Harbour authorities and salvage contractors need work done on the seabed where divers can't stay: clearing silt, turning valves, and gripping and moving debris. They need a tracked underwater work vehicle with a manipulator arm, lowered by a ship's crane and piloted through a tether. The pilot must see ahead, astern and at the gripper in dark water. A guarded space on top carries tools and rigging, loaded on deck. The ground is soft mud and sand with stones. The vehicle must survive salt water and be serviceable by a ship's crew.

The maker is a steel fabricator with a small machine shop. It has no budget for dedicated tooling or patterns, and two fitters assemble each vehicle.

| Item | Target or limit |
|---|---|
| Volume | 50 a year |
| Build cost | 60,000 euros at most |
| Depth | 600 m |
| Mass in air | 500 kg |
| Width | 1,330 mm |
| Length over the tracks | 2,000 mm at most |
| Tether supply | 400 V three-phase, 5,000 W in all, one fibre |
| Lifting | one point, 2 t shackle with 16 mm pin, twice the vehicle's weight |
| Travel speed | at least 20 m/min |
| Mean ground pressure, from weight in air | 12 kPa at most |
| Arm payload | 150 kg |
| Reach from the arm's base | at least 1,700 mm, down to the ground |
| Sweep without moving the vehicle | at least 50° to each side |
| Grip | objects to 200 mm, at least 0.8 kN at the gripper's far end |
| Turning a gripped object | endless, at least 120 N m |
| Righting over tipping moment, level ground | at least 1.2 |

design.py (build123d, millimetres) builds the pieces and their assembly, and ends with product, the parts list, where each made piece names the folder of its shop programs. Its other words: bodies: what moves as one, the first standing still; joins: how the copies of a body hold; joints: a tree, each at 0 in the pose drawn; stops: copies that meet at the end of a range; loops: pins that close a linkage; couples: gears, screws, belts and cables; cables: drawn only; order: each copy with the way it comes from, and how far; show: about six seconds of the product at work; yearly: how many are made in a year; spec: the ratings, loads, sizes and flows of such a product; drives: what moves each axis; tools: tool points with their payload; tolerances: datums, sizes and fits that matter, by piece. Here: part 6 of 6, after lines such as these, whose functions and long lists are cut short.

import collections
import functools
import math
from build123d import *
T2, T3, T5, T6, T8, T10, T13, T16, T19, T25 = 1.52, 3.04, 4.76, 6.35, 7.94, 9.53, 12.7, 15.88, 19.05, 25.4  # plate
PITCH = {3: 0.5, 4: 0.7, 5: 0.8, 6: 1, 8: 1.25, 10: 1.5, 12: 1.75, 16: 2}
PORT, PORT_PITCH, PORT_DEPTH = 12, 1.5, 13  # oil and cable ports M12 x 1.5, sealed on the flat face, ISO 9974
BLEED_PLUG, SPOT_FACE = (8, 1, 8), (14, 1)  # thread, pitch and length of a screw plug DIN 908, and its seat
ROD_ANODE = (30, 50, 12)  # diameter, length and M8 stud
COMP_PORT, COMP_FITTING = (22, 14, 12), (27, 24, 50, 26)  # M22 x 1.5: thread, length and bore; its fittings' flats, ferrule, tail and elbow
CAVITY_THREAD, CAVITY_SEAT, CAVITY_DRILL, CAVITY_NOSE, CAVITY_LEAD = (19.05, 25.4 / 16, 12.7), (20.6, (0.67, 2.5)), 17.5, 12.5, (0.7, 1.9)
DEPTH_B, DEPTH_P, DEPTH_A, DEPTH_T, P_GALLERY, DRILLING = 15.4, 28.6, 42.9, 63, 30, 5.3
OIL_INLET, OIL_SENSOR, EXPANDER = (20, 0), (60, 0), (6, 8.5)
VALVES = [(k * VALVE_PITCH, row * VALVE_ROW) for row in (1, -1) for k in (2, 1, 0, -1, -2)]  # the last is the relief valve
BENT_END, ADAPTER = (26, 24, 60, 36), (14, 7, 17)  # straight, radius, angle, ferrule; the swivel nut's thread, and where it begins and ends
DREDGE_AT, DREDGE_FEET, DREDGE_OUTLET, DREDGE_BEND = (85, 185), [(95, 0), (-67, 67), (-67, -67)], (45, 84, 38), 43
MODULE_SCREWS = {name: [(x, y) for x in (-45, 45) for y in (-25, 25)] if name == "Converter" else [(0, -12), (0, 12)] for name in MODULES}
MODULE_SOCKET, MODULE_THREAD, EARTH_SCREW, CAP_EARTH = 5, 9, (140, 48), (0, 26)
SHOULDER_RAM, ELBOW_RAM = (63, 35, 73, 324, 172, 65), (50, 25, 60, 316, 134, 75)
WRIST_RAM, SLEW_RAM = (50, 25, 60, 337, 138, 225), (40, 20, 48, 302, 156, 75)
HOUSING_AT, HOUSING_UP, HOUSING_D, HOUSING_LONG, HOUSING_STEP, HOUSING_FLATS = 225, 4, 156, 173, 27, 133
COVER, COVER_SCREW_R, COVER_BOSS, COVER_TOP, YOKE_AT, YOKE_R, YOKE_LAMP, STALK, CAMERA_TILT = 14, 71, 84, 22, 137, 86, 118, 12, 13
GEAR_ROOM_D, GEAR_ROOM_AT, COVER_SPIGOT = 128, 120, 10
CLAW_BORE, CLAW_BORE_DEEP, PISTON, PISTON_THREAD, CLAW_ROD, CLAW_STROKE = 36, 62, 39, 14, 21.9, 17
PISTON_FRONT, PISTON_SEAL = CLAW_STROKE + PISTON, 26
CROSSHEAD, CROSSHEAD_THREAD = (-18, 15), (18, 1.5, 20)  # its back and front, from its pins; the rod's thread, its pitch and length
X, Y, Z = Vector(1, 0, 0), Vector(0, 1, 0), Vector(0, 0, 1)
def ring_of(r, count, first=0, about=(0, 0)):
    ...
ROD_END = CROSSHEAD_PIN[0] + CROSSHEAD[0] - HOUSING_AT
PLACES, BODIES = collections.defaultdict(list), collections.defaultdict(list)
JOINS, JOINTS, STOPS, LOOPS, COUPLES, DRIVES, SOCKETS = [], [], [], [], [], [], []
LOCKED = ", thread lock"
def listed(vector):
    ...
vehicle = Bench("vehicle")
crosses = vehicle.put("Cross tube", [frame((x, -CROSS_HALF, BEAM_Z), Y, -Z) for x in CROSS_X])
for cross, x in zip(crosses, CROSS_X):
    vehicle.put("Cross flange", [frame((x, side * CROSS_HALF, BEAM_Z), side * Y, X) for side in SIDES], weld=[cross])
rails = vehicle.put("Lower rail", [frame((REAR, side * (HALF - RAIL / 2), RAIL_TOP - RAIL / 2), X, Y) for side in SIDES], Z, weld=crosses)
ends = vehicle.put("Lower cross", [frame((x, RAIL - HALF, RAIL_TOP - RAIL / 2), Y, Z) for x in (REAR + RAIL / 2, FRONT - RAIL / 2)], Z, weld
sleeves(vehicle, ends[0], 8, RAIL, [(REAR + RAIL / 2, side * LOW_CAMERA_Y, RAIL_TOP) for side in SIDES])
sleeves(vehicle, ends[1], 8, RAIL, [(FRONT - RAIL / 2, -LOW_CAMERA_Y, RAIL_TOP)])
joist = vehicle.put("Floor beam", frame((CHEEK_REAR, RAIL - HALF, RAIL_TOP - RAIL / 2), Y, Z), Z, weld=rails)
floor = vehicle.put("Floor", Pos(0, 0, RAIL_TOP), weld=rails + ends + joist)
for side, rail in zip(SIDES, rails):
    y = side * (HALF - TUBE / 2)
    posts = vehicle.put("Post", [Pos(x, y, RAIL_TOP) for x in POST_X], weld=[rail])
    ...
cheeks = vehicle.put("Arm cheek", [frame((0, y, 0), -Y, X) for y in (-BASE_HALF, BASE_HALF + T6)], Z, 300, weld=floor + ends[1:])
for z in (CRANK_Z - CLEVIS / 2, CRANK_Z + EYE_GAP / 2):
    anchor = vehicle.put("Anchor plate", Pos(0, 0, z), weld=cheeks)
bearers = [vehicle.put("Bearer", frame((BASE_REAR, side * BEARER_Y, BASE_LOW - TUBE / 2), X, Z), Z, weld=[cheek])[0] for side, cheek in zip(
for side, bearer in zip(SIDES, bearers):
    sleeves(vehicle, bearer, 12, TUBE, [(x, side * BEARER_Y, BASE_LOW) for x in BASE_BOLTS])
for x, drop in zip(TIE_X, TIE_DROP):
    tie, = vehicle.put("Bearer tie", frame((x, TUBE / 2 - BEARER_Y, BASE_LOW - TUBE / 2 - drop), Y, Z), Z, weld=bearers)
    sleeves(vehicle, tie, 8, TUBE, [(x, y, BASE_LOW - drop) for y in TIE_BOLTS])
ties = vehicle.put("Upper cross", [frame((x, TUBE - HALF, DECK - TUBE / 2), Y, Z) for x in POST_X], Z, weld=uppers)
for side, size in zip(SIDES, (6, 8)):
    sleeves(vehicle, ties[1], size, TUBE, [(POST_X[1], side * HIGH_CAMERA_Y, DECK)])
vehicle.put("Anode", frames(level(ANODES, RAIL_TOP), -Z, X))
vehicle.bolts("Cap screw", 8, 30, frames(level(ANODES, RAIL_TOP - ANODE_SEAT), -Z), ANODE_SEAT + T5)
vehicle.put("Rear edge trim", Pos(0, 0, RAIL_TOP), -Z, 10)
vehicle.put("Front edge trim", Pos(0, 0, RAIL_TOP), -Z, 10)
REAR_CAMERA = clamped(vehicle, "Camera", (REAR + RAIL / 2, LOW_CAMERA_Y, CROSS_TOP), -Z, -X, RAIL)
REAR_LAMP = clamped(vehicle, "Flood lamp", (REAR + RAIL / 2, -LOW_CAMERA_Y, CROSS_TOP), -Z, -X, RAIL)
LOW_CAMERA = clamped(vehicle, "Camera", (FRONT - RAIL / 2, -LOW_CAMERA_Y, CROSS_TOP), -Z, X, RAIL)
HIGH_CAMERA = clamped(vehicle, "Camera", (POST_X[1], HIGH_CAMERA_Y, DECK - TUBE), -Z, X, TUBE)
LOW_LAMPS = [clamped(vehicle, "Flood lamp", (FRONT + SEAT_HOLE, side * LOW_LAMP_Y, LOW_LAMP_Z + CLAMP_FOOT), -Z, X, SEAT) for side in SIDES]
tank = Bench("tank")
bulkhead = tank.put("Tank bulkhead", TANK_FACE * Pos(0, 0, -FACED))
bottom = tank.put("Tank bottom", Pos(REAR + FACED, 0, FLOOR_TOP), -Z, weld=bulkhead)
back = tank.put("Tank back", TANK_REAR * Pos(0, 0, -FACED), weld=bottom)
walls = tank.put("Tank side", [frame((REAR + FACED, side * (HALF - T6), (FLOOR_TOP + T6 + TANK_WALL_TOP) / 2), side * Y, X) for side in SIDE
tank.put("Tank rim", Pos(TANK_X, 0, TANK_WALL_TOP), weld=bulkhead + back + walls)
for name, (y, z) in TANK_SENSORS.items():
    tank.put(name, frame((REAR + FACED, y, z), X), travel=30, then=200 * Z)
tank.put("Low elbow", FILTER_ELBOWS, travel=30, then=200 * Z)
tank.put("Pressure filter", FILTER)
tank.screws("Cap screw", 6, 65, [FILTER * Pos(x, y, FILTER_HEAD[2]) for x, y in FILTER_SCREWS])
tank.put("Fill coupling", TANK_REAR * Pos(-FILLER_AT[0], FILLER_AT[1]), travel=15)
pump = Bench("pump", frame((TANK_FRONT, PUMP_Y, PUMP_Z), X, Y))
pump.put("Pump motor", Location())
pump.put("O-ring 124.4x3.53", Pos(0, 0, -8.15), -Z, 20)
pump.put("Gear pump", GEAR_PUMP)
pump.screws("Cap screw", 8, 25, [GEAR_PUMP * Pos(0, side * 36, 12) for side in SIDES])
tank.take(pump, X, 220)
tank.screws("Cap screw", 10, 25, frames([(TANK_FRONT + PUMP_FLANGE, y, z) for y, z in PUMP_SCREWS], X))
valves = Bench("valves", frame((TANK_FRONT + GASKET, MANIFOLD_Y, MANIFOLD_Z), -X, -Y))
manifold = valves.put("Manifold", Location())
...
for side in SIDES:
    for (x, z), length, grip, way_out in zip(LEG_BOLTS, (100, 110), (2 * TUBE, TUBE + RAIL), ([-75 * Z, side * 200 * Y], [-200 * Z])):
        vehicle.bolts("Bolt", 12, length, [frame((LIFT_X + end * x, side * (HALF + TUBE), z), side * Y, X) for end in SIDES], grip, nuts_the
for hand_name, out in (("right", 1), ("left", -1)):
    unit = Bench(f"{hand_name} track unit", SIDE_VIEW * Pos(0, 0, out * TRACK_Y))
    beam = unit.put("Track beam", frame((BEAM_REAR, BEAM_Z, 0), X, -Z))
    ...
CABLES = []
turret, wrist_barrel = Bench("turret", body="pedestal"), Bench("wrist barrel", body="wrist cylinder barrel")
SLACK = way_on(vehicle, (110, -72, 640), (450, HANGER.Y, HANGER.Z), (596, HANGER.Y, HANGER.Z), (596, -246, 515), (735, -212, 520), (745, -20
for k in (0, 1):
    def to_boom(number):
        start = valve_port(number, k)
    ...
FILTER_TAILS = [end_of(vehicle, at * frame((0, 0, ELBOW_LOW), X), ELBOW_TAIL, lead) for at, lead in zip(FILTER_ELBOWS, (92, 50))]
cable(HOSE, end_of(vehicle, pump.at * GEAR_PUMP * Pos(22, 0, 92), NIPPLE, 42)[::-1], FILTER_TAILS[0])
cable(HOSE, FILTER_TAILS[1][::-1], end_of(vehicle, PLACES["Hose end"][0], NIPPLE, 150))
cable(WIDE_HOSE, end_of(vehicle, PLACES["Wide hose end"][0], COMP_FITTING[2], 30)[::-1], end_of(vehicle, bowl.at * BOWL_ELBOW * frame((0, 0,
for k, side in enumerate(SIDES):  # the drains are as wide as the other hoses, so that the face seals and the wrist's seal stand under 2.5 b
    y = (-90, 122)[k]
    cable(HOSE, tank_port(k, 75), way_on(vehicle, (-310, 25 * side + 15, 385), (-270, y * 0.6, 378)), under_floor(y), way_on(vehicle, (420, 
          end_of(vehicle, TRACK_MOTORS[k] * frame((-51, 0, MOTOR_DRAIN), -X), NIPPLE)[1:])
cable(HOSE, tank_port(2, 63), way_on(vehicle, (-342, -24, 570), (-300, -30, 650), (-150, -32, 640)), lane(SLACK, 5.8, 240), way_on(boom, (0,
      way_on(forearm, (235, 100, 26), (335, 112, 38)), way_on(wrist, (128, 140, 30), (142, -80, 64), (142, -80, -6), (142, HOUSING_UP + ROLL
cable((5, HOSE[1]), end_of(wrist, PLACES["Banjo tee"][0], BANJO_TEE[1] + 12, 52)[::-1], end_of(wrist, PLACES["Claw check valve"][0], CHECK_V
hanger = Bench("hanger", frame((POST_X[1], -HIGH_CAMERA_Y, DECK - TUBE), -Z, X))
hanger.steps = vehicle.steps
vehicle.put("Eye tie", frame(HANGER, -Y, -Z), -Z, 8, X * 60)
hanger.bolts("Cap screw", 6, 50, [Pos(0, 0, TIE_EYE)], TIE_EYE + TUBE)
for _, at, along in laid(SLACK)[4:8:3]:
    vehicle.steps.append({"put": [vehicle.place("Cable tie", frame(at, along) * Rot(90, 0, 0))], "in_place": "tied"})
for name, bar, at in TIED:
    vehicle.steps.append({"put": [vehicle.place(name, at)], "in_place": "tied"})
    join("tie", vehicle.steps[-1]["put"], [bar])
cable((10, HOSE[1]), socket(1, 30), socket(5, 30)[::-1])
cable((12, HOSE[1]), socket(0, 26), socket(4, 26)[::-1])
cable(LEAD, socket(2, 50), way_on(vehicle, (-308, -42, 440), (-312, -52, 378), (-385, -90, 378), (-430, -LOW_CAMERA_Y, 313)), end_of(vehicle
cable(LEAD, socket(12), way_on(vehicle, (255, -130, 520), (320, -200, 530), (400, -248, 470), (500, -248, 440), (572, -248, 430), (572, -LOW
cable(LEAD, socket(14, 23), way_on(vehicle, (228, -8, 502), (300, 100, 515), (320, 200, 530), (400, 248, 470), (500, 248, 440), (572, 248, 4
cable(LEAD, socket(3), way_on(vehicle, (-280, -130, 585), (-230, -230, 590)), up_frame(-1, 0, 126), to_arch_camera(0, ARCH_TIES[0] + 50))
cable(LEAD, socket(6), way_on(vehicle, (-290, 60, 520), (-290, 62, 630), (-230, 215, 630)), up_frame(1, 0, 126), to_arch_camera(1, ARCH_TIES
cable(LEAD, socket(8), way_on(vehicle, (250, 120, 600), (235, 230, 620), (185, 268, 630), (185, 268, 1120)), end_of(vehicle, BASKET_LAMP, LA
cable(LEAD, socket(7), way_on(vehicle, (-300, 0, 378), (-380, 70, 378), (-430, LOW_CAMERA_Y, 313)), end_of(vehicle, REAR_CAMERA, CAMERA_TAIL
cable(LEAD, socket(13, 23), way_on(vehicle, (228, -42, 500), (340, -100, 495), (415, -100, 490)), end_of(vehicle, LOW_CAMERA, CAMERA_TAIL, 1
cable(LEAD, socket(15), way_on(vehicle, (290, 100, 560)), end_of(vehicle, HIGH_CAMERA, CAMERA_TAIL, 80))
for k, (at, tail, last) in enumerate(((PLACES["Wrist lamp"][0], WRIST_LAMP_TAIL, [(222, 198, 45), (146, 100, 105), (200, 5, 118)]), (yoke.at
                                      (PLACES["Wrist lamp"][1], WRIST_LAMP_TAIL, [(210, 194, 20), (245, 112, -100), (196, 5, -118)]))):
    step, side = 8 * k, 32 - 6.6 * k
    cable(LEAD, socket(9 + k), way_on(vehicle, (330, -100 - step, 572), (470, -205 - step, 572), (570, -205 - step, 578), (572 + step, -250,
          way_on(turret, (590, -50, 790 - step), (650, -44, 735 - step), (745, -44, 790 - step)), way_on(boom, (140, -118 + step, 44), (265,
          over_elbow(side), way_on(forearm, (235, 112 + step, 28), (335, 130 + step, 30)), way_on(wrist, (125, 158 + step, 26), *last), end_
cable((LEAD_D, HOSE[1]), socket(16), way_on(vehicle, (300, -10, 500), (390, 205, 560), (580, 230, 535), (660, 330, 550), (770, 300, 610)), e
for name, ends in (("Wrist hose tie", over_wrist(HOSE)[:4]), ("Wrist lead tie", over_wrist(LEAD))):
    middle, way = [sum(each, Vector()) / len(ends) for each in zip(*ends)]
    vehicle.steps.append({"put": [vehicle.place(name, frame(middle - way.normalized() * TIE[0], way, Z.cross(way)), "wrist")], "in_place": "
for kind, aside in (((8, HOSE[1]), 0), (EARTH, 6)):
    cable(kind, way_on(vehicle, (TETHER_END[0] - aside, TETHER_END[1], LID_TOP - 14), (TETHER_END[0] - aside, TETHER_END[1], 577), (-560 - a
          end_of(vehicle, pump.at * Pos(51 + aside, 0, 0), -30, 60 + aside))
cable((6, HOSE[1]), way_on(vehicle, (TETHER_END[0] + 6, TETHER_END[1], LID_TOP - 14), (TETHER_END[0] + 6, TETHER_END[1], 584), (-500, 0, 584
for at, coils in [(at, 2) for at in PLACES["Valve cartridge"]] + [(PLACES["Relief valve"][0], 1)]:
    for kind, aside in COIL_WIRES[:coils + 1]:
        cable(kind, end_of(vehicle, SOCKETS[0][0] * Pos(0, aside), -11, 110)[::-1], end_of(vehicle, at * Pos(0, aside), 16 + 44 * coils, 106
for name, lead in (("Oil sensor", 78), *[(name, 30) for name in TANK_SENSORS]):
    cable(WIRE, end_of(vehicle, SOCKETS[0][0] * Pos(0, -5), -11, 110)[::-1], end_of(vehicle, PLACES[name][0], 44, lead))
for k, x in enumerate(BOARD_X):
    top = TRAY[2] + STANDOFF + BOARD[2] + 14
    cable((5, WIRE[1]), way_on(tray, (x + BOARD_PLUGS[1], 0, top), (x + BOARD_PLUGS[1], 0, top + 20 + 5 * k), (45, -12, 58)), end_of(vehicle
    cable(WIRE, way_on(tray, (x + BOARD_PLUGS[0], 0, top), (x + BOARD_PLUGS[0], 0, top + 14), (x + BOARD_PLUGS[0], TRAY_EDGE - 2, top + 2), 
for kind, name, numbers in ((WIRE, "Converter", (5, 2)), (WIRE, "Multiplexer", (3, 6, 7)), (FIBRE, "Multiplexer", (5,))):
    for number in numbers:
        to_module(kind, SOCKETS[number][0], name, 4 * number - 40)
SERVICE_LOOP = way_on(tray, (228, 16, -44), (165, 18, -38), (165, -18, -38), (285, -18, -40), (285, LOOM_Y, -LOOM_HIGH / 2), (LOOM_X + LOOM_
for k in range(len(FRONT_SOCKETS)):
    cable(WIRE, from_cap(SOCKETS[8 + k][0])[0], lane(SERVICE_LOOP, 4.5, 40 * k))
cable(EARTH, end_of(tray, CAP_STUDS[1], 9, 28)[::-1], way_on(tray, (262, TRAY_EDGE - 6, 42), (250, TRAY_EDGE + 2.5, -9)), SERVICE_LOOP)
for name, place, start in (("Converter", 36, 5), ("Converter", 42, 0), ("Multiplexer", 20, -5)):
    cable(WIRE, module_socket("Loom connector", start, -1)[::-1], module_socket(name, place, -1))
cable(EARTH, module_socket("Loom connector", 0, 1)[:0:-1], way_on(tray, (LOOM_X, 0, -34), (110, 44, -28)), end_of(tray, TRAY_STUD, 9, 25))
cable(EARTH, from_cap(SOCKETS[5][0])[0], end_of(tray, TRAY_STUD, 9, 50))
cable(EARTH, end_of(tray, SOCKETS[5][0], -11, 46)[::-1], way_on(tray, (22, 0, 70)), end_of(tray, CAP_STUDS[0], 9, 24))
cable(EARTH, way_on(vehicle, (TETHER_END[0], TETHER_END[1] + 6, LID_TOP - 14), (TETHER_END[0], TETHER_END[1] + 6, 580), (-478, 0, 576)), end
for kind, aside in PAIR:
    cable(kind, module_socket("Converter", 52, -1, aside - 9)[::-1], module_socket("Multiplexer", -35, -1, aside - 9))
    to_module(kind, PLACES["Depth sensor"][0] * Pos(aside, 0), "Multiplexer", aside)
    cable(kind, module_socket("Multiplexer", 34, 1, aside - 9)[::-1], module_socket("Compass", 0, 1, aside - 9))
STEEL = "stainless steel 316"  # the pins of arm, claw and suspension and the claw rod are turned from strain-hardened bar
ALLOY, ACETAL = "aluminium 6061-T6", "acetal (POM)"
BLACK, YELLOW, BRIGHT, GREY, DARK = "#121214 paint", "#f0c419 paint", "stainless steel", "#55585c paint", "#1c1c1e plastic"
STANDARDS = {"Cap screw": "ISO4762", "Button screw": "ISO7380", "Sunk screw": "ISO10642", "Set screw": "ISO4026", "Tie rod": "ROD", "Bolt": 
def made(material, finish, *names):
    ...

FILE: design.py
def bought(name, grams, finish=BRIGHT, material=STEEL, threads=()):
    return {"bought": name, "grams": grams, "finish": finish, "material": material, **({"threads": list(threads)} if threads else {})}


def male(d, length, pitch=PORT_PITCH, top=0):
    return {"male": True, "d": d, "pitch": pitch, "from": [0, 0, top], "to": [0, 0, top - length]}


def female(d, pitch, start, end, at=(0, 0)):
    return {"male": False, "d": d, "pitch": pitch, "from": [*at, start], "to": [*at, end]}


def standard_parts():
    for name in PLACES:
        kind, _, size = name.removesuffix(LOCKED).rpartition(" ")
        if kind in STANDARDS and not size.startswith("KM"):
            yield name, {"bought": f"{STANDARDS[kind]} {size}", **({"material": "rubber NBR", "finish": "black rubber"} if kind == "O-ring" else {"material": STEEL, "finish": BRIGHT})}


def cylinder_parts(name, ram, grams):
    title = f"double-acting hydraulic cylinder {ram[0]}/{ram[1]} x {ram[4]}, 210 bar, with load-holding valve"
    return {f"{name} barrel": bought(title, grams[0], BLACK), f"{name} rod": bought(title, grams[1], "chrome")}


PORT_THREAD = [male(PORT, 11)]
TRACK_MOTOR = "orbital hydraulic wheel motor 80 cm3, 210 bar, pilot 82.55, 25 mm shaft, with spring-applied brake, counterbalance and shuttle valves and drain"
ROLL_MOTOR = "orbital hydraulic motor 50 cm3, 16 mm shaft, with counterbalance valve, 160 bar crossover reliefs and drain"
# The vehicle's weight in air puts 360 N on a rear or middle strut and 1,670 N on a front one: each sags 12 mm, and 5 to 9 under water
STRUT_NAME, FRONT_STRUT = "flooded stainless spring strut with bump stop, stroke 36, 60 to 960 N", "flooded stainless spring strut with bump stop, stroke 21, 500 to 2600 N"
CARTRIDGE_THREAD = [male(CAVITY_THREAD[0], 10.2, CAVITY_THREAD[1])]
FLOOD_LAMP, WRIST_LAMP, CAMERA = "subsea LED lamp 48 V 180 W, 600 m", "subsea LED lamp 48 V 100 W, 600 m", "subsea camera 24 V 4 W, 600 m"

# Bushes, shaft seals and gaskets are drawn as they sit, without the oversize that they are sold with; belts without their cords
PIECES = {
    **made(STEEL, BLACK, "Cross tube", "Cross flange", "Lower rail", "Lower cross", "Floor beam", "Floor", "Post", "Upper rail", "Upper cross", "Low lamp seat", "Arm cheek", "Anchor plate", "Bearer", "Bearer tie", "Tie packing",
           "Arch top", "Lifting eye", "Arch rafter", "Trestle post", "Trestle top", "Trestle brace", "Trestle leg",
           "Track beam", "Beam cap", "Skid post", "Motor spacer", "Motor plate", "Pivot block", "Strut lug", "Outer swing plate", "Inner swing plate", "Swing web", "Bogie plate", "Front bogie plate", "Bogie boss", "Axle tube", "Idler fork", "Clamp plate",
           "Crank hub", "Crank plate", "Pedestal plate", "Ram lug", "Pedestal cap", "Finger tine", "Finger rung"),
    **made(STEEL, YELLOW, "Basket sill", "Basket end rail", "Cross bar", "Upright bar", "Basket rim", "Front bar", "Basket brow", "Basket lamp seat", "Slew housing", "Base plate", "Base doubler", "Turntable",
           "Boom plate", "Boom web", "Boom boss", "Boom back", "Upper liner", "Lower liner", "Bush boss", "Forearm plate", "Forearm web", "Forearm cover", "Wrist bulkhead", "Wrist lug", "Lug web", "Wrist plate", "Wrist boss", "Spindle", "Claw flange", "Claw cheek", "Cheek tie", "Crosshead", "Jaw"),
    **made(STEEL, BLACK, "Sleeve M12x51", "Sleeve M12x38", "Sleeve M8x51", "Sleeve M8x38", "Sleeve M8x25", "Sleeve M6x38"),
    **made(STEEL, YELLOW, "Sleeve M6x16"),
    **made(STEEL, GREY, "Sprocket drum", "Sprocket ring", "Guide ring", "Sprocket disc"),
    **made(STEEL, BRIGHT, "Kingpin", "Kingpin washer", "Pin cap", "Wrist cap", "Claw rod", "Claw link", "Axle", "Pivot pin", "Top strut sleeve", "Foot strut sleeve", "Drive shaft", "Seal cup", "Roll motor seat"),
    **made(STEEL, BRIGHT, "Pedestal pin", "Boom pin", "Forearm pin", "Wrist pin", "Clevis pin", "Claw pin"),
    **made(ALLOY, BLACK, "Tank bulkhead", "Tank bottom", "Tank back", "Tank side", "Tank rim", "Tank lid", "Compensator tube", "Compensator lid"),
    **made(ALLOY, BLACK, "Manifold", "Can tube", "Can cap", "Rear can cap", "Clamp", "Drive hub"),
    **made(ALLOY, YELLOW, "Wrist housing", "Wrist cover", "Claw cylinder cap", "Yoke", "Camera stalk", "Wrist camera clamp"),
    **made(ALLOY, "aluminium", "Tray"),
    **made(ACETAL, DARK, "Road wheel", "Idler wheel", "Skid", "Saddle", "Compensator bowl", "Compensator piston"),
    **made("rubber NBR", "black rubber", "Lid gasket", "Manifold gasket"),
    **made("phosphor bronze", "bronze", "Thrust washer", "Claw piston"),
    **made("alloy steel 42CrMo4", "steel", "Pinion", "Wrist gear"),
    **made("stainless steel 304", BRIGHT, "Compensator spring"),
    **made("FR4", "green", "Driver board"),
    **dict(standard_parts()),
    "Track": bought("corded rubber track 292 x 38.15 x 100", 14800, "#242426 rubber", "rubber"),
    "Track motor": bought(TRACK_MOTOR, 9600, GREY, "cast iron"), "Track motor shaft": bought(TRACK_MOTOR, 900, "steel", "alloy steel 42CrMo4"),
    "Roll motor": bought(ROLL_MOTOR, 1900, BLACK, "cast iron", [female(6, 1, 0, -13, at) for at in ring_of(22.5, 3, 90)]), "Roll motor shaft": bought(ROLL_MOTOR, 300, "steel", "alloy steel 42CrMo4"),
    "Strut body": bought(STRUT_NAME, 520, BLACK), "Strut rod": bought(STRUT_NAME, 170, BLACK), "Front strut body": bought(FRONT_STRUT, 640, BLACK), "Front strut rod": bought(FRONT_STRUT, 170, BLACK),
    **cylinder_parts("Slew", SLEW_RAM, (1900, 1000)), **cylinder_parts("Shoulder", SHOULDER_RAM, (3900, 2700)),
    **cylinder_parts("Elbow", ELBOW_RAM, (2900, 1400)), **cylinder_parts("Wrist", WRIST_RAM, (3500, 1450)),
    "Wheel bush": bought("flanged plain bush 32x40x30 flange 48, water-lubricated polymer", 21, DARK, ACETAL),
    "Big cup": bought("taper roller bearing 32008 40x68x19", 89, "steel", "bearing steel 100Cr6"), "Big cone": bought("taper roller bearing 32008 40x68x19", 181, "steel", "bearing steel 100Cr6"),
    "Small cup": bought("taper roller bearing 32006 30x55x17", 56, "steel", "bearing steel 100Cr6"), "Small cone": bought("taper roller bearing 32006 30x55x17", 114, "steel", "bearing steel 100Cr6"),
    "Lock nut KM7" + LOCKED: bought("bearing lock nut KM7 M35x1.5", 53, "steel", "steel C45", [female(35, 1.5, 0, 8)]),
    "Lock nut KM8" + LOCKED: bought("bearing lock nut KM8 M40x1.5", 85, "steel", "steel C45", [female(40, 1.5, 0, 9)]),
    "Wrist seal": bought("pressure shaft seal 50x62x7 with dust lip, 5 bar, nbr", 17, "black rubber", "rubber NBR"),
    "Face seal": bought("half of a mechanical face seal for tracks, type DF, 52 x 76 x 22, lapped Stellite ring on NBR, 3 bar", 95, "steel", "Stellite"),
    "Rod wiper": bought("double-lip rod seal and wiper 22 x 28 x 5, polyurethane", 1.1, "black rubber", "TPU"), "Rod bush": bought("wrapped bronze bush 22x25x20", 19, "bronze", "phosphor bronze"),
    "Strut bush": bought("plain bush 16x18x20 plastic", 1.5, DARK, ACETAL),
    "Load pin": bought("subsea load pin 25 x 145 with keeper flange and keyed plug, 65 kN, RS-485, 24 V, 600 m", 640),
    "Piston seal": bought("polyurethane rotary seal 36 x 31.1 x 2.2 with NBR energiser, 300 bar", 0.7, "black rubber", "TPU"), "Rod seal": bought("polyurethane rotary seal 22 x 17.1 x 2.2 with NBR energiser, 300 bar", 0.4, "black rubber", "TPU"),
    "Pinion bush": bought("wrapped bronze bush 28x32x15", 23, "bronze", "phosphor bronze"),
    "Pivot bush": bought("flanged plain bush 20x23x16.5 flange 30 plastic", 3, DARK, ACETAL),
    "Arm bush": bought("flanged composite bush 25x28x16.5", 19, "bronze", "phosphor bronze"),
    "Eye bush": bought("wrapped composite bush 25x28x20", 19, "bronze", "phosphor bronze"), "Claw bush": bought("wrapped composite bush 14x16x25", 9, "bronze", "phosphor bronze"),
    "Kingpin bush": bought("wrapped composite bush 60x65x40", 147, "bronze", "phosphor bronze"),
    "Key": bought("parallel key DIN6885 A 12x8x28", 19, "steel", "steel C45"),
    "Circlip": bought("shaft circlip DIN 471 25 x 1.2, groove 23.9 x 1.3", 1.838, BRIGHT, "stainless spring steel 301"), "E-clip": {"bought": "DIN6799 12", "finish": BRIGHT},
    "Flange bolt" + LOCKED: bought("hex flange bolt M12x25 DIN 6921", 47, threads=[male(12, 25, PITCH[12])]),
    "Pivot bolt" + LOCKED: bought("hex flange bolt M10x25 DIN 6921", 30, threads=[male(10, 25, PITCH[10])]),
    "Hub washer": bought("large washer ISO7093 M12, 37 x 3", 22.2),
    "Port plug": bought("screw plug DIN908 M12x1.5 with captive seal", 14, threads=PORT_THREAD),
    "Bleed plug": bought("screw plug DIN908 M8x1 with captive seal", 5, threads=[male(BLEED_PLUG[0], BLEED_PLUG[2], BLEED_PLUG[1])]),

    "Hose end": bought("straight hose fitting M12x1.5 DN5 with captive seal", 45, threads=PORT_THREAD),
    "Port adapter": bought("straight adapter M12x1.5 to cone coupling 8L with captive seal", 26, threads=PORT_THREAD + [male(ADAPTER[0], ADAPTER[2] - ADAPTER[1], top=ADAPTER[2])]),
    "Bent hose end": bought("60 degree swept hose fitting DN5 with swivel nut M14x1.5, cone coupling 8L", 60, threads=[female(ADAPTER[0], PORT_PITCH, ADAPTER[1] + 2, ADAPTER[2])]),
    "Wide hose end": bought("straight hose fitting M22x1.5 DN12 with swivel and captive seal", 165, threads=[male(*COMP_PORT[:2])]),
    "Wide elbow": bought("adjustable elbow hose fitting M22x1.5 DN12 with captive seal", 240, threads=[male(*COMP_PORT[:2])]),
    "Banjo tee": bought("banjo hose fitting M12x1.5 DN5 with pilot take-off and captive seals", 70, threads=PORT_THREAD),
    "Claw check valve": bought("banjo pilot-operated check valve M12x1.5, 250 bar, with captive seals", 130, threads=PORT_THREAD),
    "Expander plug": bought("ball expander sealing plug 6 x 8.5, 450 bar", 1.5),
    "Shim ring": bought("shim ring 45 x 55 x 0.5, steel, DIN 988", 3, "steel", "spring steel"),
    "Rear edge trim": bought("rubber edge trim for 5 mm plate, 830 long", 35, "black rubber", "rubber EPDM"), "Front edge trim": bought("rubber edge trim for 5 mm plate, 930 long", 39, "black rubber", "rubber EPDM"),
    **{name: bought("nylon hose tie, 4.8 wide, 220 N", 1.45, "natural white nylon", "pa66") | {"flexible": True} for name in ("Cable tie", "Lead tie", "Arch lead tie", "Wrist hose tie", "Wrist lead tie")},
    "Eye tie": bought("nylon hose tie with M6 eye, 7.6 wide, 540 N", 5.14, "natural white nylon", "pa66"),
    "Low elbow": bought("adjustable elbow hose fitting M12x1.5 DN5", 60, threads=PORT_THREAD),
    "High elbow": bought("long adjustable elbow hose fitting M12x1.5 DN5", 75, threads=PORT_THREAD),
    "Bulkhead connector": bought("subsea bulkhead connector M12x1.5 with keyed plug, 8 poles, 300 V 5 A", 70, "black rubber", threads=PORT_THREAD),
    "Lamp connector": bought("subsea bulkhead connector M12x1.5 with keyed plug, 3 poles, 300 V 10 A", 75, "black rubber", threads=PORT_THREAD),
    "Supply connector": bought("subsea hybrid bulkhead connector M20x1.5 with keyed plug, 3 poles 600 V 10 A, leading earth and one fibre", 190, "black rubber", threads=[male(20, 11)]),
    "Valve connector": bought("subsea bulkhead connector M24x1.5 with keyed plug, 37 poles, 150 V 3 A", 290, "black rubber", threads=[male(24, 11)]),
    "Tether socket": bought("subsea tether connector M20x1.5, 3 x 400 V 16 A, earth and fibre", 520, threads=[male(20, 14)]),
    "Depth sensor": bought("pressure sensor 100 bar M12x1.5, 24 V", 60, threads=PORT_THREAD),
    "Valve cartridge": bought("proportional 4/3 cartridge valve size 08, two coils 24 V 14 W", 620, BLACK, "case-hardening steel 16MnCr5", CARTRIDGE_THREAD),
    "Relief valve": bought("proportional relief cartridge valve size 08, open without current, 200 bar at most, coil 24 V 14 W", 380, BLACK, "case-hardening steel 16MnCr5", CARTRIDGE_THREAD),
    "Oil sensor": bought("oil pressure and temperature sensor 250 bar M12x1.5, RS-485, 24 V", 80, threads=PORT_THREAD),
    "Level sensor": bought("differential pressure sensor, oil against sea, -1 to 2 bar, M12x1.5, RS-485, 24 V", 80, threads=PORT_THREAD),
    "Water probe": bought("water-in-oil probe M12x1.5, RS-485, 24 V", 80, threads=PORT_THREAD),
    "Pressure filter": bought("manifold-mounted pressure filter 10 um, 15 l/min, 250 bar, with bypass and its O-rings", 1150, "aluminium", ALLOY),
    "Fill coupling": bought("flat-face quick coupling ISO 16028 M12x1.5 with check valve, cap and captive seal", 120, threads=PORT_THREAD),
    "Tank relief valve": bought("relief valve 1.5 bar outward and 0.5 bar inward, M12x1.5, with lifting knob and captive seal", 55, threads=PORT_THREAD),
    "Pump motor": bought("oil-filled subsea motor 400 V three-phase 4000 W, 2900 rpm", 32000, BLACK, ALLOY, [female(8, 1.25, -16, 2, (0, y)) for y in (-36, 36)]),
    "Gear pump": bought("hydraulic gear pump 3.1 cm3 with 210 bar relief and suction strainer", 2500, "aluminium", ALLOY),
    "Dredge pump": bought("hydraulic dredge pump DN50 with motor and swan neck", 14600, BLACK),
    "Diaphragm": bought("rolling diaphragm 147/131, stroke 160, fabric and NBR", 110, "black rubber", "rubber NBR"),
    "Anode": bought("zinc anode 120 x 50", 800, "zinc", "zinc"),
    "Rod anode": bought("zinc rod anode 30 x 50 with M8 stud", 245, "zinc", "zinc", [male(8, ROD_ANODE[2], PITCH[8])]),
    "Shackle bow": bought("dee shackle 2 t", 300), "Shackle pin": bought("dee shackle 2 t", 90),
    "Flood lamp": bought(FLOOD_LAMP, 1150, "aluminium", ALLOY), "Flood lamp window": bought(FLOOD_LAMP, 90, "clear", "glass"),
    "Wrist lamp": bought(WRIST_LAMP, 620, "#74777f paint", ALLOY), "Wrist lamp window": bought(WRIST_LAMP, 42, "clear", "glass"),
    "Camera": bought(CAMERA, 680, "#74777f paint", ALLOY), "Camera window": bought(CAMERA, 27, "clear", "glass"),
    "Earth lug": bought("bare ring terminal 2.5 mm2, M4", 1.2, "tin", "copper, tinned"), "Lock washer": bought("spring lock washer M4, DIN 127 B, 4.1 x 7.6 x 0.9", 0.2, BRIGHT, "stainless spring steel 301"),
    "Standoff": bought("hexagon standoff M3x10 male-female", 2, "brass", "brass C360", [male(3, 3, 0.5), female(3, 0.5, 10, 3)]),
    **{name: bought(title, grams, "aluminium", ALLOY, [female(4, 0.7, 0, -MODULE_THREAD, at) for at in MODULE_SCREWS[name]]) for name, title, grams in (
        ("Converter", "power converter 400 V three-phase to 48 V 1000 W and 24 V 250 W, fused, cooled through its base", 620), ("Multiplexer", "fibre multiplexer for six cameras and RS-485, 24 V 6 W", 160),
        ("Compass", "electronic compass with pitch and roll, RS-485, 24 V 1 W", 35), ("Loom connector", "panel connector with keyed, latching plug, 42 poles 5 A and leading earth", 40))},
}
PIECES["Basket lamp seat"]["folder"] = PIECES["Low lamp seat"]["folder"] = "lamp_seat"
PIECES["Wrist barrel"]["threads"] = [{"male": False, "d": PORT, "pitch": PORT_PITCH, "from": listed(port), "to": listed(port - Y * (PORT_DEPTH + 1))} for port in WRIST_PORTS]
PIECES["Claw rod"]["threads"] = [male(12, PISTON_THREAD, PITCH[12], PISTON_FRONT), male(CROSSHEAD_THREAD[0], CROSSHEAD_THREAD[2], CROSSHEAD_THREAD[1], ROD_END + CROSSHEAD_THREAD[2])]
PIECES["Claw piston"]["threads"] = [female(12, PITCH[12], PISTON, PISTON - PISTON_THREAD - 3)]
PIECES["Crosshead"]["threads"] = [{"male": False, "d": CROSSHEAD_THREAD[0], "pitch": CROSSHEAD_THREAD[1], "from": [CROSSHEAD[0], 0, T25 / 2], "to": [CROSSHEAD[0] + CROSSHEAD_THREAD[2] + 2.2, 0, T25 / 2]}]
AT_REST, REACHING, CARRYING = [dict(zip(("slew", "shoulder", "elbow", "wrist", "roll"), pose)) for pose in ((0, 0, 0, 0, 0), (-20, -55, 40, -3, 45), (30, -15, 45, -55, 225))]

product = {
    "name": "Tracked seabed work vehicle with hydraulic arm",
    "yearly": 50,
    "pieces": PIECES,
    "bodies": dict(BODIES),
    "joins": JOINS,
    "joints": JOINTS,
    "stops": STOPS,
    "loops": LOOPS,
    "couples": COUPLES,
    "drives": DRIVES,
    "tools": [{"on": TINES[0], "at": claw.point(700, 0, 0), "payload_kg": 150}],
    "tolerances": {
        "Wrist housing": {"general": "ISO 2768-mK", "datums": [[COVER_SCREW_R, 0, HOUSING_LONG], [GEAR_ROOM_D / 2, 0, HOUSING_LONG - 5]], "features": [{"at": [GEAR_ROOM_D / 2, 0, HOUSING_LONG - 5], "size": "H7", "ra": 0.8}]},
        "Wrist cover": {"general": "ISO 2768-mK", "datums": [[COVER_SCREW_R, 0, 0], [GEAR_ROOM_D / 2, 0, -2]], "features": [{"at": [GEAR_ROOM_D / 2, 0, -2], "size": "h7"}]},
    },
    "cables": CABLES,
    "order": vehicle.steps,
    "show": [
        {"move": {**AT_REST, "right track": 360, "left track": 360, "claw": -CLAW_STROKE}, "seconds": 1.2},
        {"light": True, "move": {**REACHING, "claw": -CLAW_STROKE}, "seconds": 1.6},
        {"move": {**REACHING, "claw": 0}, "seconds": 0.6},
        {"move": {**CARRYING, "claw": 0}, "seconds": 1.6},
        {"move": {**AT_REST, "right track": 0, "left track": 0, "claw": 0}, "seconds": 1.4},
    ],
    "spec": {"grams": 500000, "size": [None, 1330, None], "volts": 400, "watts": 5000, "depth_m": 600,
             "loads": [{"in": "Manifold-1", "bar": 200}, {"in": "Tank lid-1", "bar": 1.5}],  # the compensator holds the tank 0.3 to 0.95 bar above the sea; its relief valve opens at 1.5
             "flows": [{"of": "oil", "bar": 200, "in": valves.point(*OIL_INLET, -14), "out": valves.point(*VALVES[-1], -P_GALLERY), "bore": 3},
                       {"of": "water", "bar": 1, "in": listed((DREDGE * Pos(0, 0, -65)).position), "out": listed((DREDGE * Pos(DREDGE_OUTLET) * Pos(0, 2 * DREDGE_BEND - 5, 2 * DREDGE_BEND)).position), "bore": 45}]},
}
